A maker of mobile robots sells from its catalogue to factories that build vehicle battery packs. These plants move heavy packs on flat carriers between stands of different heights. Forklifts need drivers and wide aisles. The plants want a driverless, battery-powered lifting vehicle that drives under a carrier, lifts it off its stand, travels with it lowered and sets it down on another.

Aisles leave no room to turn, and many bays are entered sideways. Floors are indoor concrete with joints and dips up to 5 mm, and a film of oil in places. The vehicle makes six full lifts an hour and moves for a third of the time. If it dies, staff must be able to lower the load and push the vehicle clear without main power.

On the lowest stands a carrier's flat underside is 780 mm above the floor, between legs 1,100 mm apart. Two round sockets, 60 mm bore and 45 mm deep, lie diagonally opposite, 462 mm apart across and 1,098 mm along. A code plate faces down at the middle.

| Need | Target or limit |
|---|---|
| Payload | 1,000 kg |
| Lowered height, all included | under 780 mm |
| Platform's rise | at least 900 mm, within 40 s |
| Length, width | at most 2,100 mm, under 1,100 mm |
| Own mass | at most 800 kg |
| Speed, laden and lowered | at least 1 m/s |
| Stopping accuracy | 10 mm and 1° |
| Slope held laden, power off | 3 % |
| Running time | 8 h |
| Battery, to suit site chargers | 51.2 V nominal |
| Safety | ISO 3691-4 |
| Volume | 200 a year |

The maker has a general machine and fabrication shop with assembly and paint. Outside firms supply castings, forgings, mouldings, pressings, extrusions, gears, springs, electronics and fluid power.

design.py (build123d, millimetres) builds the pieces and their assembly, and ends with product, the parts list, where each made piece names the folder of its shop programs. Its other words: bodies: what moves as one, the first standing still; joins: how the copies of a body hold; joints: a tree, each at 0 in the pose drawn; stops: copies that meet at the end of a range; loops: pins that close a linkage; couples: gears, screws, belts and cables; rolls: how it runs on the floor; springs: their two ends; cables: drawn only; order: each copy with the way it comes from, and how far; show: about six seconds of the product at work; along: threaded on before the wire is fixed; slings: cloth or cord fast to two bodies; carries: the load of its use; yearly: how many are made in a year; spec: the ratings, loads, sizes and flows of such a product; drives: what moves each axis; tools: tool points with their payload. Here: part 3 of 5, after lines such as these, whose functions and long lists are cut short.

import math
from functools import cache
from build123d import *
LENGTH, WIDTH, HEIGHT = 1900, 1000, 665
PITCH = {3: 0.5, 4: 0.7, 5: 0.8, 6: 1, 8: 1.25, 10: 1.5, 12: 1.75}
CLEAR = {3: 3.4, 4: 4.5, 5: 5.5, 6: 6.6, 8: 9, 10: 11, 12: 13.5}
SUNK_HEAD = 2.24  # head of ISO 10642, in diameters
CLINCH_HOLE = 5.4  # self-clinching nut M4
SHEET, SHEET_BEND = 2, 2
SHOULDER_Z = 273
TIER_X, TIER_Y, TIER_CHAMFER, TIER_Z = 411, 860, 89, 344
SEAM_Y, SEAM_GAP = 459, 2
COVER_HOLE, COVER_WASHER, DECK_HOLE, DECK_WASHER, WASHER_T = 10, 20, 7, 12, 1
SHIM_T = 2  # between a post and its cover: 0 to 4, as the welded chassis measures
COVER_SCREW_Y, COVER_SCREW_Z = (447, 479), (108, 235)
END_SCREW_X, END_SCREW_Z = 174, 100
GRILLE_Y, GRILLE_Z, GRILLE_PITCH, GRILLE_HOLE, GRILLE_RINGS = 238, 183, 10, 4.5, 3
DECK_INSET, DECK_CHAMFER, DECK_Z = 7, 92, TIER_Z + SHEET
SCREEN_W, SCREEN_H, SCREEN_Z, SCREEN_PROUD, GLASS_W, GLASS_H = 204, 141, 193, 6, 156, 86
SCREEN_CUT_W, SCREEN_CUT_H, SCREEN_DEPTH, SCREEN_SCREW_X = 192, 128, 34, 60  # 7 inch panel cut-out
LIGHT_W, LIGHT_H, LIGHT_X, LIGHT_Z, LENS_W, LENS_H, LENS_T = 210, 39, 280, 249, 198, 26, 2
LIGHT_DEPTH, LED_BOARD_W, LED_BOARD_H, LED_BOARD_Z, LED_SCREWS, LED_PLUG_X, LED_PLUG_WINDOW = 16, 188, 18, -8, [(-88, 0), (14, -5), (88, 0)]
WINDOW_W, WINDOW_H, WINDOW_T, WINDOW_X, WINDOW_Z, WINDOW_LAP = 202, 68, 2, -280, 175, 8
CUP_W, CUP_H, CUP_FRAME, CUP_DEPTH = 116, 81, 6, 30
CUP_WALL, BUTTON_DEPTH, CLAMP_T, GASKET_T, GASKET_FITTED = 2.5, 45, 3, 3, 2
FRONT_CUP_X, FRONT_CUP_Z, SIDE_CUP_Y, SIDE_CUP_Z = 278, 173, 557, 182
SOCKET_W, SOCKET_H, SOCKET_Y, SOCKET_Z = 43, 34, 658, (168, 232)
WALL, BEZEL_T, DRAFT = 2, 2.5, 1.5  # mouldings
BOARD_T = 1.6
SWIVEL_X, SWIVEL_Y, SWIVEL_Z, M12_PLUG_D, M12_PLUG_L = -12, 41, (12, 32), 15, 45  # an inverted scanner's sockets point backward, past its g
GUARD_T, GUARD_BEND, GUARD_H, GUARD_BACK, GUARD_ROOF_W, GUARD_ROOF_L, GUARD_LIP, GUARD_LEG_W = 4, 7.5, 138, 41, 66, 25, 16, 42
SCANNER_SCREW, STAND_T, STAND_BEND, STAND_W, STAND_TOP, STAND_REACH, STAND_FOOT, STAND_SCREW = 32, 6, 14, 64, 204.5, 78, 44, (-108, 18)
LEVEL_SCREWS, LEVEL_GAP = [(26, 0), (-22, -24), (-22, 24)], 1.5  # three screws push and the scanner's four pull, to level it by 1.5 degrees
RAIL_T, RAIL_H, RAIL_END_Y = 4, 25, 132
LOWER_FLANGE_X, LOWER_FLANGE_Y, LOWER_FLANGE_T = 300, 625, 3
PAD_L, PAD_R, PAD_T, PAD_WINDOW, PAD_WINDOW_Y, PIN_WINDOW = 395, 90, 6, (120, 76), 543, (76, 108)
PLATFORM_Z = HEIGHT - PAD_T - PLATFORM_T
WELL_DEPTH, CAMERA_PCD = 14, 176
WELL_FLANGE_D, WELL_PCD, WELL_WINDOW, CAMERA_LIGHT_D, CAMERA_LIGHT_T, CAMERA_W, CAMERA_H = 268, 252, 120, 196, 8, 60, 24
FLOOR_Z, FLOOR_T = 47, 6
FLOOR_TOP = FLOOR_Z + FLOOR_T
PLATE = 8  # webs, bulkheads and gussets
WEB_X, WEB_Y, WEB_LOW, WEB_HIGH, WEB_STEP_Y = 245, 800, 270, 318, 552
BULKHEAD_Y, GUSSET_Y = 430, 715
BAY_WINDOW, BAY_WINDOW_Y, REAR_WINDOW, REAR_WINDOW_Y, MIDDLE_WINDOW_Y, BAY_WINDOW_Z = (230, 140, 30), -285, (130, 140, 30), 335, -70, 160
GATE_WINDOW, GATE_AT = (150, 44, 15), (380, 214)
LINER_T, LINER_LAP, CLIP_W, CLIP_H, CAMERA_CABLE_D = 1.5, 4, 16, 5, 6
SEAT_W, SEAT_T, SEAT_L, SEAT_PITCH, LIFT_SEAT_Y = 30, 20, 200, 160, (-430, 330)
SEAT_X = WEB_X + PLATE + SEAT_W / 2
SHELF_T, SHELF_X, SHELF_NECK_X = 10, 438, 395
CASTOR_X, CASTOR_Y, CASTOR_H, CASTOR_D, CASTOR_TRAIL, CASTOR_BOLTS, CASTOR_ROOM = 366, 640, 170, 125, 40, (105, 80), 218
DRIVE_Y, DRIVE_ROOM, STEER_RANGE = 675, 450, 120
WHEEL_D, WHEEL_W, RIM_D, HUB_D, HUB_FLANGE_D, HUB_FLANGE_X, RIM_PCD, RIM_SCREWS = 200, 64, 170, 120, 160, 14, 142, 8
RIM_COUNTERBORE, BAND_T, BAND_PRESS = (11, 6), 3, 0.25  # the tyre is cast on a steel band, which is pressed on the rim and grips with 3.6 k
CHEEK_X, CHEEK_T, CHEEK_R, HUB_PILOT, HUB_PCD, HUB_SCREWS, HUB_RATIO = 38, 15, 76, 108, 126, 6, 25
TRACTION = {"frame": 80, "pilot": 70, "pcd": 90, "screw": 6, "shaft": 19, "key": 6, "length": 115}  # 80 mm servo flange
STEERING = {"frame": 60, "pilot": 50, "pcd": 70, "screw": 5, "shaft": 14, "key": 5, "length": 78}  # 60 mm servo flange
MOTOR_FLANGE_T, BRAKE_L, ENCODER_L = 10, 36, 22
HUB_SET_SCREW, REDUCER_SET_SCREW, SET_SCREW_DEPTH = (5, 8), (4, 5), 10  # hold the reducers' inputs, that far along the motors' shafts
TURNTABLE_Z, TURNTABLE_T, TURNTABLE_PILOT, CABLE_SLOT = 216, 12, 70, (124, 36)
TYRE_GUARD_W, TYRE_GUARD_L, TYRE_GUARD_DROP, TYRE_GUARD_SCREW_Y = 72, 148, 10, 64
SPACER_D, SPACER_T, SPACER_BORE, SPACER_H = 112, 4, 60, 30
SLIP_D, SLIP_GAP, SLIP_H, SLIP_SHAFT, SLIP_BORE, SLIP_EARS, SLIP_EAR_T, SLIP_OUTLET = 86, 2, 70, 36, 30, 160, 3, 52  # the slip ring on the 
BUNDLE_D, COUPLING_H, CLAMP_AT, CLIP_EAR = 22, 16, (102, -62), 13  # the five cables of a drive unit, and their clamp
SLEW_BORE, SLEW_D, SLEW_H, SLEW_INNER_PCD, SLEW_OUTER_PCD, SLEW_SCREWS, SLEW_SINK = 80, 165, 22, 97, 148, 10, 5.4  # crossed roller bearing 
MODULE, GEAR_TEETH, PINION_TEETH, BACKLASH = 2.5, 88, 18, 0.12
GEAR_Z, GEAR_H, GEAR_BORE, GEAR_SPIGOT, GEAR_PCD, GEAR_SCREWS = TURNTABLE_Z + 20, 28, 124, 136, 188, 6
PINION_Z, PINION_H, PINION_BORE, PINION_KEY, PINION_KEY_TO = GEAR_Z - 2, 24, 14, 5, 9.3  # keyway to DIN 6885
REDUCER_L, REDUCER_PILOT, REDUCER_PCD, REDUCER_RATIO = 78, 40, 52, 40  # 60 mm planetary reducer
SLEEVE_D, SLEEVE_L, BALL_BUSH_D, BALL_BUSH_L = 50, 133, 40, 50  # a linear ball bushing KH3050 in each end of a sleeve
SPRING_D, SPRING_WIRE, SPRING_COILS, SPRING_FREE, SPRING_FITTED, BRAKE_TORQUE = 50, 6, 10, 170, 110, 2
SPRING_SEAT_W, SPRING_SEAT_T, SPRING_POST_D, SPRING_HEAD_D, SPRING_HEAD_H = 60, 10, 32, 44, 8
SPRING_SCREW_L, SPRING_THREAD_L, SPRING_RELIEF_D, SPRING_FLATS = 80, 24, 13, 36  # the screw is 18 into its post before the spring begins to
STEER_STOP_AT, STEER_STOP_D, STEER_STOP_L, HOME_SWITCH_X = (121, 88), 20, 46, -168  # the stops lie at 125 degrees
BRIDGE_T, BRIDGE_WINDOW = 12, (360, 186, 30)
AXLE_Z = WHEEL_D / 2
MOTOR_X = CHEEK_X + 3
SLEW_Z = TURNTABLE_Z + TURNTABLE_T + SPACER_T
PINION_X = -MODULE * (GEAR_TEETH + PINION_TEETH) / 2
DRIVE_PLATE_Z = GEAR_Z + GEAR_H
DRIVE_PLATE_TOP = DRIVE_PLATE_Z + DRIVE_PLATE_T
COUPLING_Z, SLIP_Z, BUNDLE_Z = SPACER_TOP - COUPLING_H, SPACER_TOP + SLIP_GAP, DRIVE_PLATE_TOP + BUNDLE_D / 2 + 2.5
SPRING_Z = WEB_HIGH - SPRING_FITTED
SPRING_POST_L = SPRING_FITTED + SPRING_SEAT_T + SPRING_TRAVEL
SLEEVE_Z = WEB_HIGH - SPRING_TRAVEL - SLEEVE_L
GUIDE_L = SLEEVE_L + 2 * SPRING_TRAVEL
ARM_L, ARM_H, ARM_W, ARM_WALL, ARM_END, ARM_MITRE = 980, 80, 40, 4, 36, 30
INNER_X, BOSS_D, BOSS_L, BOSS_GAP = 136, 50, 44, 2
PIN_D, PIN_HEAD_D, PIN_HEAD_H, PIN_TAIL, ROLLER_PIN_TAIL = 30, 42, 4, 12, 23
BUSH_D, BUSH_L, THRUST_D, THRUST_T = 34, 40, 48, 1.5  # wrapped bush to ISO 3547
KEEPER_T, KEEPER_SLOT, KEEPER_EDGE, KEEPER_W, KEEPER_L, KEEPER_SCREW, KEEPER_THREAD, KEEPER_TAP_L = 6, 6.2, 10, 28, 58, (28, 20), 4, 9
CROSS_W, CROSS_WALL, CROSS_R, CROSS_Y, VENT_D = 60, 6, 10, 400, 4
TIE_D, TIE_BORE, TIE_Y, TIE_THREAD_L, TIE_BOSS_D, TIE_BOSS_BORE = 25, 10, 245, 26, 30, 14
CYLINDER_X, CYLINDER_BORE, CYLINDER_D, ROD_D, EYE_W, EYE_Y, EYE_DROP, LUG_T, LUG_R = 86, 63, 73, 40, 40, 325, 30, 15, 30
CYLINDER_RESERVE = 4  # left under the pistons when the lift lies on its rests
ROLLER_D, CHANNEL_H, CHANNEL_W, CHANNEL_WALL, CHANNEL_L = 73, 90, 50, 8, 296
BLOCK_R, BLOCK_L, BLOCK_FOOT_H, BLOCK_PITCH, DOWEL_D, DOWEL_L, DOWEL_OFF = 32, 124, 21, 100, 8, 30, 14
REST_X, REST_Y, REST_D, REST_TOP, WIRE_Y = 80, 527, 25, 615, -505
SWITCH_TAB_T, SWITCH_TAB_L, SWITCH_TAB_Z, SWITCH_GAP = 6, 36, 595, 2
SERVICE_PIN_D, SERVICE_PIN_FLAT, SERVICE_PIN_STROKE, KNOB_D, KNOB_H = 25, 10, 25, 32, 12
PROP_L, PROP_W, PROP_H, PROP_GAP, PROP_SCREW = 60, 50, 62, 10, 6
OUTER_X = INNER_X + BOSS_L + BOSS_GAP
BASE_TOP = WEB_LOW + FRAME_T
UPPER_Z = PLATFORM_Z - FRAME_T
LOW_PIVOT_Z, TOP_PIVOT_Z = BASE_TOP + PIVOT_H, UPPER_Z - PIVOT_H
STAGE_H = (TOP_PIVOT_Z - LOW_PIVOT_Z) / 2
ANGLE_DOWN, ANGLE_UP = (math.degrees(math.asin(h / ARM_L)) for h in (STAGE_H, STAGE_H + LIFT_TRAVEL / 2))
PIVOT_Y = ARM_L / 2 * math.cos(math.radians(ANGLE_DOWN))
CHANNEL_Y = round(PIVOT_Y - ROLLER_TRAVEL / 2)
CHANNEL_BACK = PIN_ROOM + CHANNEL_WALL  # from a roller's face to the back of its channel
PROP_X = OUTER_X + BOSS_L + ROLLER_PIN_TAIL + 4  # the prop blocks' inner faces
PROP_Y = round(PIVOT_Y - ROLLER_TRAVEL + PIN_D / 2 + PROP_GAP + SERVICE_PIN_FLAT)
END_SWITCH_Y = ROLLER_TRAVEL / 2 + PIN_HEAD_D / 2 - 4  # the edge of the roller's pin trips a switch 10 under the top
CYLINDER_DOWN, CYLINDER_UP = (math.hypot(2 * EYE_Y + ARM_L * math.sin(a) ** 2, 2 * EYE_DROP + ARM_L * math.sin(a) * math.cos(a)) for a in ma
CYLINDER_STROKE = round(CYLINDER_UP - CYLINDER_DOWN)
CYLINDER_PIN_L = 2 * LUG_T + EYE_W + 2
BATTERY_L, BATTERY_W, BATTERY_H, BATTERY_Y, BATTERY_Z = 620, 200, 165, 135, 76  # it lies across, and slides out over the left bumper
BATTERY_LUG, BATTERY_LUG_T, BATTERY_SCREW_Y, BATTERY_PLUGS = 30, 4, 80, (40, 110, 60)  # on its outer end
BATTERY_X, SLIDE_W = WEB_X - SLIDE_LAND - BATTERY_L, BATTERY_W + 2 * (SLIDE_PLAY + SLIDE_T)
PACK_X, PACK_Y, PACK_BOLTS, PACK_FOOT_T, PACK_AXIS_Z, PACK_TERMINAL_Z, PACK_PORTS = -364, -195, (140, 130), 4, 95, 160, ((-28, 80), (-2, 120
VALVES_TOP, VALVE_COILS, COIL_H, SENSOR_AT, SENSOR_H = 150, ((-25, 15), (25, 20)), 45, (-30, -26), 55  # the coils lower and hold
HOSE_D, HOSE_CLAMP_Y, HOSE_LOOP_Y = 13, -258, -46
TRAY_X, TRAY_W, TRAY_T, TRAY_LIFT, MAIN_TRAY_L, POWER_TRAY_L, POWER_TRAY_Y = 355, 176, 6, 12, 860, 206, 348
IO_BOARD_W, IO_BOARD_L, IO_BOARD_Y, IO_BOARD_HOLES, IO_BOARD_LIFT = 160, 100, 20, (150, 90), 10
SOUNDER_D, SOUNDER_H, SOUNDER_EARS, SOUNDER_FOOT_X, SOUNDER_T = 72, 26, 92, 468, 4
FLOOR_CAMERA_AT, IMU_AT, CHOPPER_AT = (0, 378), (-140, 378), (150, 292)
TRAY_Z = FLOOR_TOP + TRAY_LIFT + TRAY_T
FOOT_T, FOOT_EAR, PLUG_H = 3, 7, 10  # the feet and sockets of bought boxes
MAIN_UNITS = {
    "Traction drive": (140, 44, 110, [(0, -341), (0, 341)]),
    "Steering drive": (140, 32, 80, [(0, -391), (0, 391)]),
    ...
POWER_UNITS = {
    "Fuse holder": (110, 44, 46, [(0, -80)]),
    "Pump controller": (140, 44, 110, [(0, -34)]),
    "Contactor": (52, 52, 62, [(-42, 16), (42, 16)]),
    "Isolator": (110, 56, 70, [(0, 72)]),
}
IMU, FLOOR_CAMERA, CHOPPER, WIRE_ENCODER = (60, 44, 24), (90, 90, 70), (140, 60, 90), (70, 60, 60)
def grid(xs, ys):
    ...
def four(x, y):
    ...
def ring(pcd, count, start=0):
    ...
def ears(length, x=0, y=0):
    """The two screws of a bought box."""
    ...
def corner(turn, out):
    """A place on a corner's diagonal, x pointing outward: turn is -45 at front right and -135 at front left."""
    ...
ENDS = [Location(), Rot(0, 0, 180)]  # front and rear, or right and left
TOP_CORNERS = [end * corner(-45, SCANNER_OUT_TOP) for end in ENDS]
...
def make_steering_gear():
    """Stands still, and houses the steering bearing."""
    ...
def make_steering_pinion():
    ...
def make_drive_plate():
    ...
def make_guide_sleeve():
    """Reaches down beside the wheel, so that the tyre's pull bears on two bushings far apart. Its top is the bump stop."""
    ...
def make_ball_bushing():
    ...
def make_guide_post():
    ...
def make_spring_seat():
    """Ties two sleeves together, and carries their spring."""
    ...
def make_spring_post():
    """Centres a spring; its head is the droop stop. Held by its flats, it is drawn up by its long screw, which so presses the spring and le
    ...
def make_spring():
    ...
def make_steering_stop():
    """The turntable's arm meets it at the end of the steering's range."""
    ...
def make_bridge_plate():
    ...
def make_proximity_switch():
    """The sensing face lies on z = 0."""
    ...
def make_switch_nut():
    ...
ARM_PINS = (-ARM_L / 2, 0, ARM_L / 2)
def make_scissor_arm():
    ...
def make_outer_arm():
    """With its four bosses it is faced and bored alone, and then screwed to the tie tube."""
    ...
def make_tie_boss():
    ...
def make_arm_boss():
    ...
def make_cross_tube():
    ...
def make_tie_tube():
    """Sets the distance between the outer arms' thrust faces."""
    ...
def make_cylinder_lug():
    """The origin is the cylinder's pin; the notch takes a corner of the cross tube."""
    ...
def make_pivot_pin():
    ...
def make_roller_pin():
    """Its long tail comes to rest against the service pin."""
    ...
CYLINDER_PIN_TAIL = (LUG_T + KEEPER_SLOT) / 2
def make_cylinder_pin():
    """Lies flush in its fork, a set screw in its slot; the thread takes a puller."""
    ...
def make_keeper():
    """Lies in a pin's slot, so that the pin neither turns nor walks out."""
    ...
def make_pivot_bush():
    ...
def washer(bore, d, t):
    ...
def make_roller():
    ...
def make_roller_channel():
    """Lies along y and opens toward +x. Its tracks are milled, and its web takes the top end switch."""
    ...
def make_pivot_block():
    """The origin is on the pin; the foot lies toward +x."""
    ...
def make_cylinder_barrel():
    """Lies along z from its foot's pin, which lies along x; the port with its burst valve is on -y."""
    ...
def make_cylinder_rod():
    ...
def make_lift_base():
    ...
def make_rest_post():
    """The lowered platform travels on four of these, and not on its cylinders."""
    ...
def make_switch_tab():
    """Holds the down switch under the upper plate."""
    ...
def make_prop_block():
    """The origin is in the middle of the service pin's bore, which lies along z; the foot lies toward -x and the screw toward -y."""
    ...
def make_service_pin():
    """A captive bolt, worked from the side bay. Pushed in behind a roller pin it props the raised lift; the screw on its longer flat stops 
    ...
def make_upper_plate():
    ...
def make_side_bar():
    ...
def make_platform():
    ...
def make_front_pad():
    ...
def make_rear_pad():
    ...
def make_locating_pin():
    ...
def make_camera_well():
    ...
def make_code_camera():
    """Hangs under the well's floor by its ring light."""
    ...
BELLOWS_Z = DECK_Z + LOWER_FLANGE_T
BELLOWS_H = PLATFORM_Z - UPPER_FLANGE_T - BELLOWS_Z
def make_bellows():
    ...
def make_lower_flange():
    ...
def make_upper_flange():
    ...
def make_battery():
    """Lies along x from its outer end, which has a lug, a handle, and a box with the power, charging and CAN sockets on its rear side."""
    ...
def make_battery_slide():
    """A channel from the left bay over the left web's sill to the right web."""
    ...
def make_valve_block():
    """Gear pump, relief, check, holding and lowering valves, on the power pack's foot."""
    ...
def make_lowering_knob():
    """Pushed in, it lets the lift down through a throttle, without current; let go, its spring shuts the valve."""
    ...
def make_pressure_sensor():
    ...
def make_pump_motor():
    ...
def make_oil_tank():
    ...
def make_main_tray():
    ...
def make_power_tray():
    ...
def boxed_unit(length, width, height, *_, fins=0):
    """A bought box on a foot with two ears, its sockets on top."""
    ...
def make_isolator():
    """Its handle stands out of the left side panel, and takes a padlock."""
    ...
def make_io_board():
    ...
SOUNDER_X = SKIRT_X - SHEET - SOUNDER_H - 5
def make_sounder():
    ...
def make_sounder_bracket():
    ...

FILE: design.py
def edge_liner(w, h, r):
    """A rubber channel round a window of the chassis."""
    with BuildPart() as liner:
        with BuildSketch(Plane.XY.offset(-LINER_T), Plane.XY.offset(PLATE)):
            RectangleRounded(w + 2 * LINER_LAP, h + 2 * LINER_LAP, r + LINER_LAP)
            RectangleRounded(w - 2 * LINER_T, h - 2 * LINER_T, r - LINER_T, mode=SUB)
        extrude(amount=LINER_T)
        with BuildSketch():
            RectangleRounded(w, h, r)
            RectangleRounded(w - 2 * LINER_T, h - 2 * LINER_T, r - LINER_T, mode=SUB)
        extrude(amount=PLATE)
    return liner.part


def make_cable_clip():
    """Sticks on at z = 0; the cable runs along y."""
    with BuildPart() as clip:
        block(CLIP_W, CLIP_W, 0, 2)
        with BuildSketch(Plane.XZ):
            circles([(0, CLIP_H)], CAMERA_CABLE_D + 3, Mode.ADD)
            circles([(0, CLIP_H)], CAMERA_CABLE_D - 0.2)
        extrude(amount=4, both=True)
    return clip.part


# Fasteners

KEY = {3: 2.5, 4: 3, 5: 4, 6: 5, 8: 6, 10: 8, 12: 10}
SMALL_KEY = {4: 2.5, 5: 3, 6: 4, 8: 5, 10: 6}


def screw(d, length, head, key, depth):
    top = head[-1][1]
    with BuildPart() as fastener:
        revolve(section([(0, -length), (0.4 * d, -length), (d / 2, 0.1 * d - length), *head, (0, top)]), Axis.Z)
        with BuildSketch(Plane.XY.offset(top)):
            RegularPolygon(key / 2, 6, major_radius=False)
        extrude(amount=-depth, mode=SUB)
    return fastener.part


@cache
def cap_screw(d, length):
    r = {3: 5.5, 4: 7, 5: 8.5, 6: 10, 8: 13, 10: 16, 12: 18}[d] / 2
    return screw(d, length, [(d / 2, 0), (r, 0), (r, 0.9 * d), (0.9 * r, d)], KEY[d], 0.55 * d)


@cache
def button_screw(d, length):
    r, h = 0.95 * d, 0.55 * d
    return screw(d, length, [(d / 2, 0), (r, 0), (r, 0.15 * h), (0.9 * r, 0.4 * h), (0.4 * r, h)], SMALL_KEY[d], 0.6 * h)


@cache
def sunk_screw(d, length):
    r = SUNK_HEAD * d / 2
    return screw(d, length, [(d / 2, d / 2 - r), (r, 0)], SMALL_KEY[d], 0.44 * d)


@cache
def washer_screw(d, length, washer_d):
    """A button head screw with a captive washer, whose underside lies on z = 0."""
    with BuildPart() as fastener:
        add(Pos(0, 0, WASHER_T) * button_screw(d, length))
        boss(washer_d, 0, WASHER_T)
    return fastener.part


def set_screw(d, length):
    return screw(d, length, [(d / 2, 0)], d / 2, 0.4 * d)


def hexagon(flats, h):
    with BuildSketch(mode=Mode.PRIVATE) as shape:
        RegularPolygon(flats / 2, 6, major_radius=False)
    extrude(shape.sketch, h)


REST_HEAD_H = 7.5


def hexagon_screw(length):
    """M12, threaded up to its head."""
    with BuildPart() as fastener:
        hexagon(18, REST_HEAD_H)
        boss(12, 0, -length)
    return fastener.part


def make_rest_nut():
    with BuildPart() as nut:
        hexagon(18, 6)
        Hole(6)
    return nut.part


def make_dowel():
    with BuildPart() as dowel:
        boss(DOWEL_D, 0, DOWEL_L)
        chamfer(dowel.edges().filter_by(GeomType.CIRCLE), 0.8)
    return dowel.part


def make_tapping_screw():
    with BuildPart() as fastener:
        revolve(section([(0, -6.5), (0.2, -6.5), (1.1, -4.7), (1.1, 0), (2.1, 0), (2.1, 1), (1.4, 1.8), (0, 1.8)]), Axis.Z)
    return fastener.part


def make_clinch_nut():
    with BuildPart() as nut:
        revolve(section([(2, -0.9), (CLINCH_HOLE / 2, -0.9), (CLINCH_HOLE / 2, 0), (3.95, 0), (3.95, 2), (2, 2)]), Axis.Z)
    return nut.part


def hex_spacer(d, length, flats):
    with BuildPart() as spacer:
        with BuildSketch():
            RegularPolygon(flats / 2, 6, major_radius=False)
        extrude(amount=length)
        boss(d, 0, -5)
        bores([(0, 0)], d, 3, length)
    return spacer.part


# Where the copies stand

SIDES = (1, -1)
ALONG, ACROSS = Location(Plane.YZ), Location(Plane.XZ)  # stand a flat piece up
FLIP, TO_X = Rot(180, 0, 0), Rot(0, 90, 0)


def spots(points, z, turn=Location(), frames=(Location(),)):
    return [frame * Pos(x, y, z) * turn for frame in frames for x, y in points]


def moved(frames, step):
    return [frame * step for frame in frames]


QUARTERS = [Location(), Rot(0, 0, 180), FLIP, Rot(0, 180, 0)]
RIBS = [(end, side) for side in SIDES for end in ENDS]  # in the order of QUARTERS
WEBS, OUTRIGGERS = [Pos(x, 0) * ALONG for x in (WEB_X, -WEB_X - PLATE)], [end * Pos(0, side * SEAM_Y + PLATE / 2) * ACROSS for end, side in RIBS]
CASTORS = [end * Pos(CASTOR_X, side * CASTOR_Y) * end for end, side in RIBS]
SEATS = spots(LIFT_SEATS, WEB_LOW - SEAT_T) + [end * Pos(SEAT_X, side * DRIVE_Y, WEB_HIGH - SEAT_T) for end, side in RIBS]

DRIVES = moved(ENDS, Pos(0, -DRIVE_Y))
HUBS = moved(DRIVES, Pos(0, 0, AXLE_Z) * TO_X)
TRACTION_MOTORS = moved(HUBS, Pos(0, 0, MOTOR_X) * Rot(0, 180, 0))
SUNS = moved(HUBS, Rot(0, 0, 180))
REDUCERS = moved(DRIVES, Pos(PINION_X, 0, TURNTABLE_Z))
PINIONS = moved(REDUCERS, Rot(0, 0, 180 / PINION_TEETH))
STEERING_MOTORS = moved(REDUCERS, Pos(0, 0, -REDUCER_L))
STEERING_CASES = moved(STEERING_MOTORS, Rot(0, 0, 90))  # their plugs are out of the wheel's way
SLIP_RINGS = [drive * end for drive, end in zip(DRIVES, ENDS)]  # the leads of both leave toward the right bay
CABLE_CLAMPS = [drive * Pos(*at, DRIVE_PLATE_TOP) * end for drive, at, end in zip(DRIVES, CLAMP_SCREWS, ENDS)]

# The scissor frames: lower inner, lower outer, upper inner, upper outer. The inner ones carry the cylinders' lugs at -y.
ARM_BODIES = ["lower inner arms", "lower outer arms", "upper inner arms", "upper outer arms"]
ARM_FRAMES = [Pos(0, 0, LOW_PIVOT_Z + (stage + 0.5) * STAGE_H) * Rot(angle, 0, 0) for stage, angle in ((0, ANGLE_DOWN), (0, 180 - ANGLE_DOWN), (1, 180 + ANGLE_DOWN), (1, -ANGLE_DOWN))]
INNER_FRAMES, OUTER_FRAMES = ARM_FRAMES[0::2], ARM_FRAMES[1::2]
INNER_ARMS = [frame * Pos(side * (INNER_X + ARM_W / 2), 0) for frame in INNER_FRAMES for side in SIDES]
OUTER_ARMS = [frame * Pos(side * (OUTER_X + BOSS_L - ARM_W / 2), 0) * Rot(0, 180, 0) for frame in OUTER_FRAMES for side in SIDES]
TIE_BOSSES = [frame * Pos(side * (OUTER_X + BOSS_L), TIE_Y) * Rot(0, -side * 90, 0) for frame in OUTER_FRAMES for side in SIDES]
BOSSES = [frame * (Pos(side * (OUTER_X + BOSS_L), y) * Rot(0, -side * 90, 0) if k % 2 else Pos(side * INNER_X, y) * Rot(0, side * 90, 0)) for k, frame in enumerate(ARM_FRAMES) for side in SIDES for y in ARM_PINS]

LUGS = [frame * Pos(side * CYLINDER_X + fork * (EYE_W / 2 + 1 + LUG_T / 2) - LUG_T / 2, -EYE_Y, -EYE_DROP) * ALONG for frame in INNER_FRAMES for side in SIDES for fork in (-side, side)]


def on_arm(frame, pin, side, x=INNER_X, outward=1):
    """A pivot: its origin on the keeper's face, x toward the keeper and z toward the pin's head."""
    return ARM_FRAMES[frame] * Location(Plane((side * x, ARM_PINS[pin], 0), x_dir=(0, 1 if pin < 2 else -1, 0), z_dir=(side * outward, 0, 0)))


LOW_BLOCKS = [Location(Plane((side * OUTER_X, -PIVOT_Y, LOW_PIVOT_Z), x_dir=(0, 0, -1), z_dir=(side, 0, 0))) for side in SIDES]
TOP_BLOCKS = [Location(Plane((side * INNER_X, -PIVOT_Y, TOP_PIVOT_Z), x_dir=(0, 0, 1), z_dir=(side, 0, 0))) for side in SIDES]
# In pairs: lower middle, rear knee, front knee, upper middle, lower roller, upper roller, foot, head
PIVOTS = [on_arm(frame, pin, side) for frame, pin in ((0, 1), (0, 2), (2, 2), (2, 1)) for side in SIDES]
PIVOTS += [on_arm(1, 0, side, OUTER_X + BOSS_L, -1) for side in SIDES] + [on_arm(frame, 0, side) for frame in (2, 0) for side in SIDES] + TOP_BLOCKS
ROLLERS = moved(PIVOTS[8:12], Pos(0, 0, BOSS_L + BOSS_GAP))
CYLINDER_PINS = [frame * Location(Plane((side * (CYLINDER_X - CYLINDER_PIN_L / 2 + CYLINDER_PIN_TAIL), -EYE_Y, -EYE_DROP), x_dir=(0, 0, -1), z_dir=(side, 0, 0))) for frame in INNER_FRAMES for side in SIDES]
FOOT, HEAD = ((frame * Pos(0, -EYE_Y, -EYE_DROP)).position for frame in INNER_FRAMES)
CYLINDERS = [Location(Plane(FOOT + (side * CYLINDER_X, 0, 0), x_dir=(-1, 0, 0), z_dir=HEAD - FOOT)) for side in SIDES]
EYES = [cylinder * Pos(-BUSH_L / 2, 0, z) * TO_X for cylinder in CYLINDERS for z in (0, CYLINDER_DOWN)]
LOW_CHANNELS = [Pos(0, CHANNEL_Y, BASE_TOP + CHANNEL_H / 2) * end * Pos(INNER_X - CHANNEL_BACK, 0) for end in ENDS]
TOP_CHANNELS = [Pos(0, CHANNEL_Y, UPPER_Z - CHANNEL_H / 2) * end * Pos(OUTER_X + BOSS_L + CHANNEL_BACK, 0) * Rot(0, 0, 180) for end in ENDS]
SIDE_BAR_X = OUTER_X + BOSS_L + CHANNEL_BACK - CHANNEL_WALL / 2
DOWN_SWITCH = Pos(REST_X - SWITCH_TAB_L, REST_Y, UPPER_Z - SWITCH_GAP) * FLIP
UP_SWITCH = LOW_CHANNELS[0] * Pos(CHANNEL_WALL + 0.5, -END_SWITCH_Y) * Rot(0, -90, 0)
END_SWITCHES, END_SWITCH_NUTS = [DOWN_SWITCH, UP_SWITCH], [DOWN_SWITCH * Pos(0, 0, UPPER_Z - SWITCH_GAP - SWITCH_TAB_Z), UP_SWITCH * Pos(0, 0, CHANNEL_WALL + 0.5)]
PROP_BLOCKS = [Location(Plane((side * (PROP_X + PROP_L / 2), PROP_Y, LOW_PIVOT_Z), x_dir=(0, 0, 1), z_dir=(-1, 0, 0))) for side in SIDES]
SERVICE_PINS = [PROP_BLOCKS[0] * Rot(0, 180, 0), PROP_BLOCKS[1]]
WELL = Pos(0, 0, UPPER_Z - WELL_DEPTH)
# The camera's cable is clipped under the upper plate, the upper outer arm and the lower inner arm, all on the right
TOP_LANE, OUTER_LANE, INNER_LANE, CLIP_Y = 178, OUTER_X + BOSS_L - ARM_W / 2, INNER_X + ARM_W / 2, (-220, -60, 120, 380)
CLIPS = spots(grid([TOP_LANE], (-160, -300)), UPPER_Z, FLIP) + spots(grid([OUTER_LANE], CLIP_Y), -ARM_H / 2, FLIP, ARM_FRAMES[3:]) + spots(grid([INNER_LANE], CLIP_Y), -ARM_H / 2, FLIP, ARM_FRAMES[:1])

FACES, FLANKS, OTHER_FLANKS = (moved(ENDS, Location(plane)) for plane in (FRONT, LEFT, RIGHT))
PANELS = moved(FACES, Pos(0, SCREEN_Z))
LIGHTS = spots(grid((-LIGHT_X, LIGHT_X), [LIGHT_Z]), 0, frames=FACES)
WINDOWS = moved(FACES, Pos(WINDOW_X, WINDOW_Z))
CUPS = [cup for face, flank in zip(FACES, FLANKS) for cup in (face * Pos(FRONT_CUP_X, FRONT_CUP_Z), flank * Pos(SIDE_CUP_Y, SIDE_CUP_Z))]
SOCKETS = spots(grid([SOCKET_Y], SOCKET_Z), 0, frames=FLANKS)
# In pairs: each end cover's face and two flanks, then each side panel's two ends
COVER_SCREWS = [at for face, left, right in zip(FACES, FLANKS, OTHER_FLANKS) for at in (
    *spots(grid((-END_SCREW_X, END_SCREW_X), [END_SCREW_Z]), 0, frames=[face]), *spots(grid([COVER_SCREW_Y[1]], COVER_SCREW_Z), 0, frames=[left]), *spots(grid([-COVER_SCREW_Y[1]], COVER_SCREW_Z), 0, frames=[right]))]
COVER_SCREWS += spots(grid((-COVER_SCREW_Y[0], COVER_SCREW_Y[0]), COVER_SCREW_Z), 0, frames=OTHER_FLANKS)
DECK_SCREWS = spots(END_DECK_SCREWS, DECK_Z, frames=ENDS) + spots(SIDE_DECK_SCREWS, DECK_Z, frames=ENDS)
FLANGE_SCREWS = spots(END_FLANGE_SCREWS, BELLOWS_Z, frames=ENDS) + spots(SIDE_FLANGE_SCREWS, BELLOWS_Z, frames=ENDS)
GUARDS = moved(TOP_CORNERS, Pos(0, 0, STAND_TOP + LEVEL_GAP)) + moved(LOW_CORNERS, Pos(0, 0, STAND_TOP - STAND_T - LEVEL_GAP) * FLIP)
SCANNERS = moved(GUARDS, Pos(0, 0, GUARD_T))
M12_PLUGS = [at * Pos(SWIVEL_X, SWIVEL_Y, z) * Rot(0, -90, 0) for at in SCANNERS[2:] for z in SWIVEL_Z]
SOUNDERS = moved(ENDS, Pos(SOUNDER_X, GRILLE_Y, GRILLE_Z) * ALONG)
BATTERY = Pos(BATTERY_X, BATTERY_Y, BATTERY_Z)
HOSE_CLAMPS = spots(HOSE_CLAMP_SCREWS, FLOOR_TOP)
PACK = Pos(PACK_X, PACK_Y, FLOOR_TOP)
MAIN_TRAY, POWER_TRAY = Pos(TRAY_X, 0, TRAY_Z), Pos(-TRAY_X, POWER_TRAY_Y, TRAY_Z)
UNITS = {name: spots(unit[3], 0, frames=[top]) for top, units in ((MAIN_TRAY, MAIN_UNITS), (POWER_TRAY, POWER_UNITS)) for name, unit in units.items()}
IO_BOARD = MAIN_TRAY * Pos(0, IO_BOARD_Y, IO_BOARD_LIFT)


def placed(frames, piece):
    return [frame * piece for frame in frames]


if __name__ == "__main__":
    assembly = Compound(children=[
        Pos(0, 0, FLOOR_Z) * make_floor_plate(),  # Floor plate-1
        WEBS[0] * make_web(),  # Web-1
        WEBS[1] * make_left_web(),  # Left web-1
        *placed(moved(ENDS, Pos(0, -BULKHEAD_Y) * ACROSS), make_bulkhead()),  # Bulkhead
        *placed(OUTRIGGERS, make_outrigger()),  # Outrigger
        *placed([Pos(0, 0, CASTOR_H + SHELF_T / 2) * turn for turn in QUARTERS], make_castor_shelf()),  # Castor shelf
        *placed([end * Pos(WEB_X + PLATE, side * GUSSET_Y + PLATE / 2, CASTOR_H + SHELF_T) * ACROSS for end, side in RIBS], make_gusset()),  # Gusset
        *placed(SEATS, make_seat_bar()),  # Seat bar
        *placed(moved(ENDS, Pos(0, 0, RAIL_TOP - RAIL_H)), make_bumper_rail()),  # Bumper rail
        *placed([end * Pos(POST_X, side * sum(COVER_SCREW_Y) / 2) * ALONG for end, side in RIBS], make_side_post()),  # Side post
        *placed(spots(grid((-END_SCREW_X, END_SCREW_X), [-END_POST_Y]), 0, ACROSS, ENDS), make_end_post()),  # End post
        *placed(moved(ENDS, corner(-135, 0) * Pos(0, 0, FLOOR_TOP)), make_notch_wall()),  # Notch wall
        make_cable_duct(),  # Cable duct-1
        *placed(moved(ENDS, Pos(0, 0, FLOOR_Z)), make_bumper()),  # Bumper
        *placed(spots([(BAY_WINDOW_Y, BAY_WINDOW_Z)], 0, frames=WEBS), edge_liner(*BAY_WINDOW)),  # Bay liner
        *placed(spots([(REAR_WINDOW_Y, BAY_WINDOW_Z)], 0, frames=WEBS), edge_liner(*REAR_WINDOW)),  # Rear liner
        *placed(spots([GATE_AT], 0, frames=OUTRIGGERS), edge_liner(*GATE_WINDOW)),  # Gate liner

        *placed(CASTORS, make_castor_plate()),  # Castor plate
        *placed(CASTORS, make_castor_fork()),  # Castor fork
        *placed(moved(CASTORS, Pos(0, CASTOR_TRAIL, CASTOR_D / 2) * TO_X), make_castor_wheel()),  # Castor wheel
        *placed(spots(CASTOR_SCREWS, CASTOR_H - 8, FLIP, CASTORS), cap_screw(10, 20)),  # Castor screw

        *placed(HUBS, make_tyre()),  # Tyre
        *placed(HUBS, make_tyre_band()),  # Tyre band
        *placed(HUBS, make_wheel_rim()),  # Wheel rim
        *placed(spots(ring(RIM_PCD, RIM_SCREWS), RIM_COUNTERBORE[1] - WHEEL_W / 2, FLIP, HUBS), cap_screw(6, 50)),  # Rim screw
        *placed(HUBS, make_hub_drum()),  # Hub reducer drum
        *placed(moved(HUBS, Rot(0, 0, 90)), make_hub_carrier()),  # Hub reducer carrier
        *placed(SUNS, make_hub_sun()),  # Hub reducer sun
        *placed(spots(ring(HUB_PCD, HUB_SCREWS, 90), CHEEK_X + CHEEK_T, frames=HUBS), cap_screw(8, 25)),  # Hub screw
        *placed(TRACTION_MOTORS, make_traction_motor()),  # Traction motor
        *placed(TRACTION_MOTORS, make_traction_rotor()),  # Traction rotor
        *placed(moved(TRACTION_MOTORS, Pos(0, 0, -TRACTION["length"])), make_traction_brake()),  # Traction brake
        *placed(moved(TRACTION_MOTORS, Pos(0, 0, -TRACTION["length"] - BRAKE_L)), make_traction_encoder()),  # Traction encoder
        *placed(spots(ring(TRACTION["pcd"], 4, 45), -MOTOR_FLANGE_T, FLIP, TRACTION_MOTORS), cap_screw(6, 20)),  # Traction motor screw
        *placed(moved(SUNS, Pos(-TRACTION["shaft"] / 2 - HUB_SET_SCREW[1], 0, MOTOR_X - SET_SCREW_DEPTH) * Rot(0, -90, 0)), set_screw(*HUB_SET_SCREW)),  # Hub set screw
        *placed(moved(DRIVES, Pos(CHEEK_X, 0, AXLE_Z) * ALONG), make_wheel_cheek()),  # Wheel cheek
        *placed(moved(DRIVES, Pos(0, 0, TURNTABLE_Z)), make_turntable()),  # Turntable
        *placed(spots(TYRE_GUARD_SCREWS, TURNTABLE_Z, FLIP, DRIVES), hex_spacer(5, TYRE_GUARD_DROP, 8)),  # Guard spacer
        *placed(moved(DRIVES, Pos(0, 0, TURNTABLE_Z - TYRE_GUARD_DROP)), make_tyre_guard()),  # Tyre guard
        *placed(spots(TYRE_GUARD_SCREWS, TURNTABLE_Z - TYRE_GUARD_DROP - SHEET, FLIP, DRIVES), cap_screw(5, 8)),  # Guard screw
        *placed(REDUCERS, make_steering_reducer()),  # Steering reducer
        *placed(PINIONS, make_steering_output()),  # Steering reducer output
        *placed(REDUCERS, make_steering_sun()),  # Steering reducer sun
        *placed(spots(ring(REDUCER_PCD, 4, 45), TURNTABLE_T, frames=REDUCERS), cap_screw(5, 20)),  # Reducer screw
        *placed(STEERING_CASES, make_steering_motor()),  # Steering motor
        *placed(STEERING_MOTORS, make_steering_rotor()),  # Steering rotor
        *placed(moved(STEERING_CASES, Pos(0, 0, -STEERING["length"])), make_steering_encoder()),  # Steering encoder
        *placed(spots(ring(STEERING["pcd"], 4, 45), -MOTOR_FLANGE_T, FLIP, STEERING_MOTORS), cap_screw(5, 20)),  # Steering motor screw
        *placed(moved(STEERING_MOTORS, Pos(-STEERING["shaft"] / 2 - REDUCER_SET_SCREW[1], 0, SET_SCREW_DEPTH) * Rot(0, -90, 0)), set_screw(*REDUCER_SET_SCREW)),  # Reducer set screw
        *placed(moved(PINIONS, Pos(0, 0, PINION_Z - TURNTABLE_Z)), make_steering_pinion()),  # Steering pinion
        *placed(moved(PINIONS, Pos(0, 0, PINION_Z + PINION_H - TURNTABLE_Z)), washer(5.3, 22, 1.5)),  # Pinion washer
        *placed(moved(PINIONS, Pos(0, 0, PINION_Z + PINION_H + 1.5 - TURNTABLE_Z)), button_screw(5, 12)),  # Pinion screw
        *placed(moved(DRIVES, Pos(0, 0, SLEW_Z - SPACER_T)), make_bearing_spacer()),  # Bearing spacer
        *placed(moved(DRIVES, Pos(0, 0, COUPLING_Z)), washer(SLIP_SHAFT - 1, SPACER_BORE + 1, COUPLING_H)),  # Slip ring coupling
        *placed(SLIP_RINGS, make_slip_ring_rotor()),  # Slip ring rotor
        *placed(SLIP_RINGS, make_slip_ring_stator()),  # Slip ring stator
        *placed(spots(SLIP_SCREWS, DRIVE_PLATE_TOP + SLIP_EAR_T, frames=DRIVES), cap_screw(5, 12)),  # Slip ring screw
        *placed(moved(DRIVES, Pos(0, 0, SLEW_Z)), make_slew_inner_ring()),  # Steering bearing inner ring
        *placed(moved(DRIVES, Pos(0, 0, SLEW_Z)), make_slew_outer_ring()),  # Steering bearing outer ring
        *placed(spots(SLEW_INNER_SCREWS, SLEW_Z + SLEW_H - SLEW_SINK, frames=DRIVES), cap_screw(5, 30)),  # Inner ring screw
        *placed(spots(ring(SLEW_OUTER_PCD, SLEW_SCREWS), SLEW_Z + SLEW_SINK, FLIP, DRIVES), cap_screw(5, 25)),  # Outer ring screw
        *placed(moved(DRIVES, Pos(0, 0, GEAR_Z)), make_steering_gear()),  # Steering gear
        *placed(moved(DRIVES, Pos(0, 0, DRIVE_PLATE_Z)), make_drive_plate()),  # Drive plate
        *placed(spots(ring(GEAR_PCD, GEAR_SCREWS), DRIVE_PLATE_TOP, frames=DRIVES), sunk_screw(8, 25)),  # Gear screw
        *placed(CABLE_CLAMPS, p_clip(BUNDLE_D)),  # Cable clamp
        *placed(moved(CABLE_CLAMPS, Pos(0, 0, 2)), cap_screw(6, 12)),  # Cable clamp screw
        *placed(spots(STEER_STOPS, DRIVE_PLATE_Z - STEER_STOP_L, frames=DRIVES), make_steering_stop()),  # Steering stop
        *placed(spots(STEER_STOPS, DRIVE_PLATE_TOP, frames=DRIVES), sunk_screw(10, 25)),  # Stop screw
        *placed(moved(DRIVES, Pos(HOME_SWITCH_X, 0, TURNTABLE_Z + TURNTABLE_T + SWITCH_GAP)) + END_SWITCHES, make_proximity_switch()),  # Proximity switch
        *placed(moved(DRIVES, Pos(HOME_SWITCH_X, 0, DRIVE_PLATE_TOP)) + END_SWITCH_NUTS, make_switch_nut()),  # Switch nut
        *placed(spots(GUIDES, SLEEVE_Z, frames=DRIVES), make_guide_sleeve()),  # Guide sleeve
        *placed([at * Pos(0, 0, z) for at in spots(GUIDES, SLEEVE_Z, frames=DRIVES) for z in (1, SLEEVE_L - BALL_BUSH_L - 1)], make_ball_bushing()),  # Ball bushing
        *placed(spots(GUIDES, WEB_HIGH - GUIDE_L, frames=DRIVES), make_guide_post()),  # Guide post
        *placed(spots(SPRING_POSTS, SPRING_Z - SPRING_SEAT_T, frames=DRIVES), make_spring_seat()),  # Spring seat
        *placed(spots(SPRING_POSTS, SPRING_Z, frames=DRIVES), make_spring()),  # Spring
        *placed(spots(SPRING_POSTS, WEB_HIGH - SPRING_POST_L, frames=DRIVES), make_spring_post()),  # Spring post
        *placed(moved(DRIVES, Pos(0, 0, WEB_HIGH)), make_bridge_plate()),  # Bridge plate
        *placed(spots(GUIDES, WEB_HIGH + BRIDGE_T, frames=DRIVES), cap_screw(12, 30)),  # Post screw
        *placed(spots(SPRING_POSTS, WEB_HIGH + BRIDGE_T, frames=DRIVES), hexagon_screw(SPRING_SCREW_L)),  # Spring screw
        *placed(spots(four(SEAT_X, SEAT_PITCH / 2), WEB_HIGH + BRIDGE_T, frames=DRIVES), cap_screw(12, 30)),  # Bridge screw

        Pos(0, 0, WEB_LOW) * make_lift_base(),  # Lift base-1
        *placed(spots(BASE_SCREWS, BASE_TOP), cap_screw(12, 30)),  # Base screw
        *placed(LOW_CHANNELS + TOP_CHANNELS, make_roller_channel()),  # Roller channel
        *placed(LOW_BLOCKS + TOP_BLOCKS, make_pivot_block()),  # Pivot block
        *placed(spots(LOW_BLOCK_SCREWS, BASE_TOP + BLOCK_FOOT_H) + spots(TOP_BLOCK_SCREWS, UPPER_Z - BLOCK_FOOT_H, FLIP), cap_screw(8, 30)),  # Block screw
        *placed(spots(LOW_BLOCK_DOWELS, BASE_TOP + BLOCK_FOOT_H, FLIP) + spots(TOP_BLOCK_DOWELS, UPPER_Z - BLOCK_FOOT_H), make_dowel()),  # Block dowel
        *placed(INNER_ARMS, make_scissor_arm()),  # Scissor arm
        *placed(OUTER_ARMS, make_outer_arm()),  # Outer arm
        *placed(BOSSES, make_arm_boss()),  # Arm boss
        *placed(spots(grid([0], (-CROSS_Y, CROSS_Y)), 0, frames=INNER_FRAMES), make_cross_tube()),  # Cross tube
        *placed(TIE_BOSSES, make_tie_boss()),  # Tie boss
        *placed(moved(OUTER_FRAMES, Pos(-OUTER_X, TIE_Y) * TO_X), make_tie_tube()),  # Tie tube
        *placed(moved(TIE_BOSSES, FLIP), cap_screw(12, 65)),  # Tie screw
        *placed(LUGS, make_cylinder_lug()),  # Cylinder lug
        *placed([pivot * Pos(0, 0, z + (BOSS_L - BUSH_L) / 2) for pivot in PIVOTS for z in (0, BOSS_L + BOSS_GAP)] + EYES, make_pivot_bush()),  # Pivot bush
        *placed(moved(PIVOTS, Pos(0, 0, BOSS_L)), washer(PIN_D + 0.4, THRUST_D, THRUST_T)),  # Thrust washer
        *placed(PIVOTS[:8] + PIVOTS[10:], make_pivot_pin()),  # Pivot pin
        *placed(PIVOTS[8:10], make_roller_pin()),  # Roller pin
        *placed(CYLINDER_PINS, make_cylinder_pin()),  # Cylinder pin
        *placed(moved(CYLINDER_PINS, Pos(LUG_R, 0, -KEEPER_SLOT / 2) * TO_X), set_screw(6, LUG_R - KEEPER_EDGE)),  # Pin set screw
        *placed(PIVOTS, make_keeper()),  # Keeper
        *placed(spots(KEEPER_SCREWS, -KEEPER_T, FLIP, PIVOTS), cap_screw(KEEPER_THREAD, 12)),  # Keeper screw
        *placed(ROLLERS, make_roller()),  # Roller
        *placed(CYLINDERS, make_cylinder_barrel()),  # Cylinder barrel
        *placed(CYLINDERS, make_cylinder_rod()),  # Cylinder rod
        *placed(spots(RESTS, 0), make_rest_post()),  # Rest post
        *placed(spots(RESTS, UPPER_Z - REST_HEAD_H), hexagon_screw(35)),  # Rest screw
        *placed(spots(RESTS, REST_TOP), make_rest_nut()),  # Rest nut
        Pos(REST_X, REST_Y, SWITCH_TAB_Z) * make_switch_tab(),  # Switch tab-1
        *placed(PROP_BLOCKS, make_prop_block()),  # Prop block
        *placed(SERVICE_PINS, make_service_pin()),  # Service pin
        *placed(moved(PROP_BLOCKS, Pos(0, -SERVICE_PIN_FLAT - 20) * Rot(90, 0, 0)), cap_screw(PROP_SCREW, 20)),  # Prop screw
        Pos(0, WIRE_Y, BASE_TOP) * boxed_unit(*WIRE_ENCODER),  # Draw-wire encoder-1
        Pos(0, 0, UPPER_Z) * make_upper_plate(),  # Upper plate-1
        *placed([Pos(side * SIDE_BAR_X - CHANNEL_WALL / 2, 0, UPPER_Z) * ALONG for side in SIDES], make_side_bar()),  # Side bar
        Pos(0, WIRE_Y, UPPER_Z) * FLIP * button_screw(4, 8),  # Wire anchor screw-1
        WELL * make_camera_well(),  # Camera well-1
        *placed(spots(ring(WELL_PCD, 4, 45), UPPER_Z - SHEET, FLIP), button_screw(4, 10)),  # Well screw
        WELL * make_code_camera(),  # Code camera-1
        *placed(spots(ring(CAMERA_PCD, 4, 45), SHEET, frames=[WELL]), button_screw(6, 10)),  # Camera screw
        *placed(CLIPS, make_cable_clip()),  # Cable clip

        Pos(0, 0, PLATFORM_Z) * make_platform(),  # Platform-1

        *placed(spots(PLATFORM_SCREWS, HEIGHT - PAD_T), sunk_screw(10, 20)),  # Platform screw
        Pos(0, 0, HEIGHT - PAD_T) * make_front_pad(),  # Front pad-1
        Pos(0, 0, HEIGHT - PAD_T) * ENDS[1] * make_rear_pad(),  # Rear pad-1
        *placed(spots(CONES, HEIGHT - PAD_T), make_locating_pin()),  # Locating pin
        *placed(spots(CONES, PLATFORM_Z, FLIP), washer(8.4, 30, 4)),  # Locating pin washer
        *placed(spots(CONES, PLATFORM_Z - 4, FLIP), button_screw(8, 16)),  # Locating pin screw
        Pos(0, 0, BELLOWS_Z) * make_bellows(),  # Bellows-1
        Pos(0, 0, DECK_Z) * make_lower_flange(),  # Lower bellows flange-1
        Pos(0, 0, BELLOWS_Z + BELLOWS_H) * make_upper_flange(),  # Upper bellows flange-1
        *placed(FLANGE_SCREWS, washer_screw(4, 10, DECK_WASHER)),  # Lower flange screw
        *placed(spots(UPPER_FLANGE_SCREWS, HEIGHT - PAD_T), sunk_screw(6, 16)),  # Upper flange screw

        *placed(ENDS, make_skirt()),  # Skirt
        *placed(moved(ENDS, Pos(0, 0, SHOULDER_Z - SHEET)), make_shoulder()),  # Shoulder
        *placed(moved(ENDS, Pos(0, 0, SHOULDER_Z)), make_tier_wall()),  # Tier wall
        *placed(moved(ENDS, Pos(0, 0, TIER_Z - SHEET)), make_tier_rim()),  # Tier rim
        make_side_panel(),  # Side panel-1
        ENDS[1] * make_left_side_panel(),  # Left side panel-1
        *placed(moved(COVER_SCREWS, Pos(0, 0, -SHEET - SHIM_T)), washer(CLEAR[5], COVER_WASHER, SHIM_T)),  # Cover shim
        *placed(COVER_SCREWS, washer_screw(5, 12, COVER_WASHER)),  # Cover screw
        *placed(COVER_SCREWS, make_screw_cap()),  # Screw cap
        *placed(moved(ENDS, Pos(0, 0, TIER_Z)), make_end_deck()),  # End deck
        *placed(moved(ENDS, Pos(0, 0, TIER_Z)), make_side_deck()),  # Side deck
        *placed(DECK_SCREWS, washer_screw(4, 10, DECK_WASHER)),  # Deck screw
        *placed(moved(DECK_SCREWS, Pos(0, 0, -2 * SHEET) * FLIP) + moved(FLANGE_SCREWS, Pos(0, 0, -LOWER_FLANGE_T - SHEET) * FLIP), make_clinch_nut()),  # Clinch nut

        PANELS[0] * make_screen(),  # Screen-1
        PANELS[0] * make_screen_glass(),  # Screen glass-1
        PANELS[1] * make_charging_block(),  # Charging block-1
        *placed(spots(grid([0], (-30, 30)), 0, frames=PANELS[1:]), make_charging_contact()),  # Charging contact
        *placed(PANELS, make_panel_gasket()),  # Panel gasket
        *placed(PANELS, make_panel_clamp()),  # Panel clamp
        *placed(spots(grid((-SCREEN_SCREW_X, SCREEN_SCREW_X), [0]), -SCREEN_DEPTH - CLAMP_T, FLIP, PANELS), button_screw(4, 10)),  # Clamp screw
        *placed(LIGHTS, make_light_housing()),  # Light housing
        *placed(moved(LIGHTS, Pos(0, 0, BEZEL_T - 1)), make_light_lens()),  # Light lens
        *placed(moved(LIGHTS, Pos(0, 0, LED_BOARD_Z)), make_light_board()),  # Light board
        *placed(spots(LED_SCREWS, LED_BOARD_Z + BOARD_T, frames=LIGHTS), make_tapping_screw()),  # Light board screw
        *placed(WINDOWS, make_antenna_window()),  # Antenna window
        *placed(WINDOWS, make_antenna()),  # Antenna
        *placed(CUPS, make_stop_cup()),  # Stop cup
        *placed(moved(CUPS, Pos(0, 0, -CUP_DEPTH)), make_stop_button()),  # Stop button
        *placed(SOCKETS[2:], make_service_socket()),  # Service socket
        SOCKETS[0] * make_release_switch(),  # Release switch-1
        SOCKETS[1] * make_main_switch(),  # Main switch-1
        *placed(moved(CUPS, Pos(0, 0, -CUP_DEPTH - CUP_WALL)) + moved(SOCKETS, Pos(0, 0, -SHEET)), make_panel_nut()),  # Panel nut

        *placed(TOP_CORNERS + LOW_CORNERS, make_scanner_stand()),  # Scanner stand
        *placed(spots(STAND_SCREWS, FLOOR_TOP + STAND_T, frames=TOP_CORNERS + LOW_CORNERS), cap_screw(6, 12)),  # Stand screw
        *placed(GUARDS, make_scanner_guard()),  # Scanner guard
        *placed(SCANNERS[:2], make_scanner()),  # Scanner
        *placed(SCANNERS[2:], make_low_scanner()),  # Low scanner
        *placed(M12_PLUGS, make_scanner_plug()),  # Scanner plug
        *placed(SCANNERS, make_scanner_optics()),  # Scanner optics
        *placed(spots(four(SCANNER_SCREW / 2, SCANNER_SCREW / 2), -STAND_T - LEVEL_GAP, FLIP, GUARDS), cap_screw(4, 20)),  # Scanner screw
        *placed(spots(LEVEL_SCREWS, -8, FLIP, GUARDS), set_screw(4, 8)),  # Levelling screw

        BATTERY * make_battery_slide(),  # Battery slide-1
        BATTERY * make_battery(),  # Battery-1
        *placed(spots(BATTERY_SCREWS, BATTERY_LUG_T, frames=[BATTERY]), cap_screw(6, 10)),  # Battery screw
        *placed(spots(PACK_SCREWS, PACK_FOOT_T, frames=[PACK]), cap_screw(6, 10)),  # Pack screw
        PACK * make_valve_block(),  # Valve block-1
        PACK * make_lowering_knob(),  # Lowering knob-1
        PACK * Pos(*SENSOR_AT, VALVES_TOP) * make_pressure_sensor(),  # Pressure sensor-1
        PACK * make_pump_motor(),  # Pump motor-1
        PACK * make_oil_tank(),  # Oil tank-1
        *placed(HOSE_CLAMPS, p_clip(HOSE_D)),  # Hose clamp
        *placed(moved(HOSE_CLAMPS, Pos(0, 0, 2)), cap_screw(6, 8)),  # Hose clamp screw
        *placed(spots(TRAY_SPACERS, FLOOR_TOP), hex_spacer(5, TRAY_LIFT, 8)),  # Tray spacer
        MAIN_TRAY * Pos(0, 0, -TRAY_T) * make_main_tray(),  # Main tray-1
        POWER_TRAY * Pos(0, 0, -TRAY_T) * make_power_tray(),  # Power tray-1
        *placed(spots(TRAY_SPACERS, TRAY_Z), cap_screw(5, 12)),  # Tray screw
        *placed(UNITS["Traction drive"], boxed_unit(*MAIN_UNITS["Traction drive"], fins=12)),  # Traction drive
        *placed(UNITS["Steering drive"], boxed_unit(*MAIN_UNITS["Steering drive"])),  # Steering drive
        *placed(UNITS["Navigation computer"], boxed_unit(*MAIN_UNITS["Navigation computer"], fins=12)),  # Navigation computer
        *placed(UNITS["Safety controller"], boxed_unit(*MAIN_UNITS["Safety controller"])),  # Safety controller
        *placed(UNITS["Ethernet switch"], boxed_unit(*MAIN_UNITS["Ethernet switch"])),  # Ethernet switch
        *placed(UNITS["Converter"], boxed_unit(*MAIN_UNITS["Converter"], fins=12)),  # Converter
        *placed(UNITS["Brake release unit"], boxed_unit(*MAIN_UNITS["Brake release unit"])),  # Brake release unit
        *placed(UNITS["Bus block"], boxed_unit(*MAIN_UNITS["Bus block"])),  # Bus block
        *placed(UNITS["Pump controller"], boxed_unit(*POWER_UNITS["Pump controller"], fins=12)),  # Pump controller
        *placed(UNITS["Contactor"], boxed_unit(*POWER_UNITS["Contactor"])),  # Contactor
        *placed(UNITS["Fuse holder"], boxed_unit(*POWER_UNITS["Fuse holder"])),  # Fuse holder
        *placed(UNITS["Isolator"], make_isolator()),  # Isolator
        *placed(spots(MAIN_UNIT_SCREWS, FOOT_T, frames=[MAIN_TRAY]) + spots(POWER_UNIT_SCREWS, FOOT_T, frames=[POWER_TRAY]), cap_screw(4, 10)),  # Unit screw
        *placed(spots(IO_BOARD_SCREWS, -IO_BOARD_LIFT, frames=[IO_BOARD]), hex_spacer(3, IO_BOARD_LIFT, 5.5)),  # Board spacer
        IO_BOARD * make_io_board(),  # IO board-1
        *placed(spots(IO_BOARD_SCREWS, BOARD_T, frames=[IO_BOARD]), cap_screw(3, 6)),  # Board screw
        Pos(*IMU_AT, FLOOR_TOP) * boxed_unit(*IMU),  # Inertial sensor-1
        Pos(*FLOOR_CAMERA_AT, FLOOR_TOP) * boxed_unit(*FLOOR_CAMERA),  # Floor camera-1
        Pos(*CHOPPER_AT, FLOOR_TOP) * boxed_unit(*CHOPPER, fins=12),  # Brake chopper-1
        *placed(spots(FLOOR_UNIT_SCREWS, FLOOR_TOP + FOOT_T) + spots(ears(WIRE_ENCODER[0], 0, WIRE_Y), BASE_TOP + FOOT_T), cap_screw(4, 8)),  # Sensor screw
        *placed(moved(ENDS, Pos(0, GRILLE_Y)), make_sounder_bracket()),  # Sounder bracket
        *placed(spots(SOUNDER_FOOT_SCREWS, FLOOR_TOP + SOUNDER_T), cap_screw(5, 10)),  # Bracket screw
        *placed(SOUNDERS, make_sounder()),  # Sounder
        *placed(spots(grid((-SOUNDER_EARS / 2, SOUNDER_EARS / 2), [0]), 3, frames=SOUNDERS), cap_screw(4, 8)),  # Sounder screw
    ])


# The product

UP, DOWN, X, Y, LEFTWARD = (0, 0, 1), (0, 0, -1), (1, 0, 0), (0, 1, 0), (-1, 0, 0)
HERE = Location()
END_NAMES, SIDE_NAMES = ("front", "rear"), ("right", "left")
ORANGE, BLACK, ZINC = "#f5821f paint", "#1c1c1e paint", "zinc steel"
S235, S355, DC01, C45, CRMO = "mild steel S235", "structural steel S355", "steel DC01", "steel C45", "alloy steel 42CrMo4"


def nth(name, k, each=1):
    """The names of the k-th set of copies, counted from 0."""
    return [f"{name}-{k * each + i + 1}" for i in range(each)]


def one(name, k=0):
    return f"{name}-{k + 1}"


def every(name, count):
    return nth(name, 0, count)


def sets(k, counts):
    return [copy for name, each in counts.items() for copy in nth(name, k, each)]


def point(at, p=(0, 0, 0)):
    return [round(v, 3) for v in (at * Pos(*p)).position]


def way(at, v):
    return [round(c, 5) for c in (at * Pos(*v)).position - at.position]


def put(copies, toward=None, travel=40, at=HERE):
    step = {"put": [copies] if isinstance(copies, str) else copies}
    return step | {"from": way(at, toward), "travel": travel} if toward else step


def group(name, *steps):
    return {"group": name, "steps": list(steps)}


def made(name, material, finish, **more):
    return {name: {"folder": name.lower().replace(" ", "_"), "material": material, "finish": finish, **more}}


def bought(name, what, grams, finish, material="steel", threads=()):
    return {name: {"bought": what, "grams": grams, "finish": finish, "material": material, **({"threads": list(threads)} if threads else {})}}


def threads(points, d, z0, z1, male=False, pitch=None):
    return [{"male": male, "d": d, "pitch": pitch or PITCH[d], "from": [x, y, z0], "to": [x, y, z1]} for x, y in points]


def side_thread(d, outer, inner, z):
    return [{"male": False, "d": d, "pitch": PITCH[d], "from": [-outer, 0, z], "to": [-inner, 0, z]}]


def hinge(name, on, moves, at, p=(0, 0, 0), axis=UP, **more):
    return {"name": name, "type": "hinge", "on": on, "moves": moves, "at": point(at, p), "axis": way(at, axis), **more}


AXIS = [(0, 0)]
TRACTION_SERVO, STEERING_SERVO = f"servo motor 48 V 1 kW 3000 rpm 3.2 N m, with 24 V spring brake {BRAKE_TORQUE} N m and safety encoder", "servo motor 48 V 400 W 3000 rpm 1.27 N m, with absolute safety encoder"
HUB_REDUCER, STEERING_REDUCER = "planetary wheel hub reducer 25:1, sealed", "planetary reducer 60 mm 40:1"
CASTOR, SLEW, RAM = "heavy swivel castor 125 x 50, 700 kg, antistatic tread under 10 Mohm", "crossed roller bearing RU124G UU", f"single-acting hydraulic cylinder {CYLINDER_BORE}/{ROD_D} x {CYLINDER_STROKE + CYLINDER_RESERVE} with burst valve"
TYRE = f"press-on tyre {WHEEL_D} x {WHEEL_W} x {RIM_D}, polyurethane 93 Shore A cast on a steel band"
POWER_PACK, SCANNER, PANEL, CHARGER = "hydraulic power pack 48 V 1.5 kW, 10 MPa, 4 l, with hand lowering valve", "safety laser scanner 24 V 4 W, with Ethernet and swivel connectors", "touch panel 7 inch 24 V 8 W", "charging contact plate 60 V 60 A"
PANEL_THREADS = threads(grid((-SCREEN_SCREW_X, SCREEN_SCREW_X), [0]), 4, -SCREEN_DEPTH, 10 - SCREEN_DEPTH)
SLIP_RING = "servo slip ring 60 V, 3 x 30 A (75 A peak), 3 x 12 A, earth, 2 x 2 A and two screened encoder channels, with leads"
SCANNER_THREADS = threads(four(SCANNER_SCREW / 2, SCANNER_SCREW / 2), 4, 0, 9)
SCREWS = {  # all metric screws are set with medium thread locker
    "ISO4762 M3x6": ["Board screw"], "ISO4762 M4x8": ["Sounder screw", "Sensor screw"], "ISO4762 M4x10": ["Unit screw"], "ISO4762 M4x12": ["Keeper screw"], "ISO4762 M4x20": ["Scanner screw"],
    "ISO4762 M5x8": ["Guard screw"], "ISO4762 M5x10": ["Bracket screw"], "ISO4762 M5x12": ["Tray screw", "Slip ring screw"], "ISO4762 M5x20": ["Reducer screw", "Steering motor screw"], "ISO4762 M5x25": ["Outer ring screw"], "ISO4762 M5x30": ["Inner ring screw"],
    "ISO4762 M6x8": ["Hose clamp screw"], "ISO4762 M6x10": ["Battery screw", "Pack screw"], "ISO4762 M6x12": ["Stand screw", "Cable clamp screw"], "ISO4762 M6x20": ["Traction motor screw", "Prop screw"], "ISO4762 M6x50": ["Rim screw"],
    "ISO4762 M8x25": ["Hub screw"], "ISO4762 M8x30": ["Block screw"], "ISO4762 M10x20": ["Castor screw"], "ISO4762 M12x30": ["Post screw", "Bridge screw", "Base screw"], "ISO4762 M12x65": ["Tie screw"],
    "ISO7380 M4x8": ["Wire anchor screw"], "ISO7380 M4x10": ["Well screw", "Clamp screw"], "ISO7380 M5x12": ["Pinion screw"], "ISO7380 M6x10": ["Camera screw"],
    "ISO10642 M6x16": ["Upper flange screw"], "ISO7380 M8x16": ["Locating pin screw"], "ISO10642 M8x25": ["Gear screw"], "ISO10642 M10x20": ["Platform screw"], "ISO10642 M10x25": ["Stop screw"],
    "ISO4026 M5x8": ["Hub set screw"], "ISO4026 M4x5": ["Reducer set screw"], "ISO4026 M4x8": ["Levelling screw"], "ISO4026 M6x20": ["Pin set screw"], "TAPPING 2.2x6.5": ["Light board screw"],
    "ISO4017 M12x35": ["Rest screw"], f"ISO4017 M12x{SPRING_SCREW_L}": ["Spring screw"], "ISO4035 M12": ["Rest nut"],
}

PIECES = {
    **{k: v for name in ("Floor plate", "Web", "Left web", "Battery slide", "Cable duct", "Bulkhead", "Outrigger", "Castor shelf", "Gusset", "Seat bar", "Bumper rail", "Side post", "End post", "Notch wall") for k, v in made(name, S235, ORANGE).items()},
    **{k: v for name in ("Skirt", "Shoulder", "Tier wall", "Tier rim", "Side panel", "Left side panel") for k, v in made(name, DC01, ORANGE).items()},
    **{k: v for name in ("End deck", "Side deck", "Lower bellows flange", "Tyre guard") for k, v in made(name, DC01, BLACK).items()},
    **{k: v for name in ("Scissor arm", "Outer arm", "Arm boss", "Tie boss", "Cross tube", "Cylinder lug", "Roller channel", "Lift base", "Upper plate", "Side bar", "Platform", "Scanner guard", "Scanner stand") for k, v in made(name, S355, BLACK).items()},
    **{k: v for name in ("Rest post", "Switch tab", "Prop block") for k, v in made(name, S355, BLACK).items()},
    **{k: v for name in ("Wheel cheek", "Turntable", "Drive plate", "Guide sleeve", "Spring seat", "Bridge plate") for k, v in made(name, S355, "dark grey paint").items()},
    **{k: v for name in ("Keeper", "Sounder bracket", "Panel clamp") for k, v in made(name, S235, ZINC).items()},
    **{k: v for name in ("Pivot block", "Bearing spacer", "Steering stop", "Spring post", "Roller") for k, v in made(name, C45, "blackened steel").items()},
    **{k: v for name in ("Steering gear", "Steering pinion", "Pivot pin", "Roller pin", "Cylinder pin", "Service pin") for k, v in made(name, CRMO, "blackened steel").items()},
    **made("Tie tube", S355, "blackened steel"),
    **made("Wheel rim", "aluminium 6061-T6", "black anodised aluminium"),
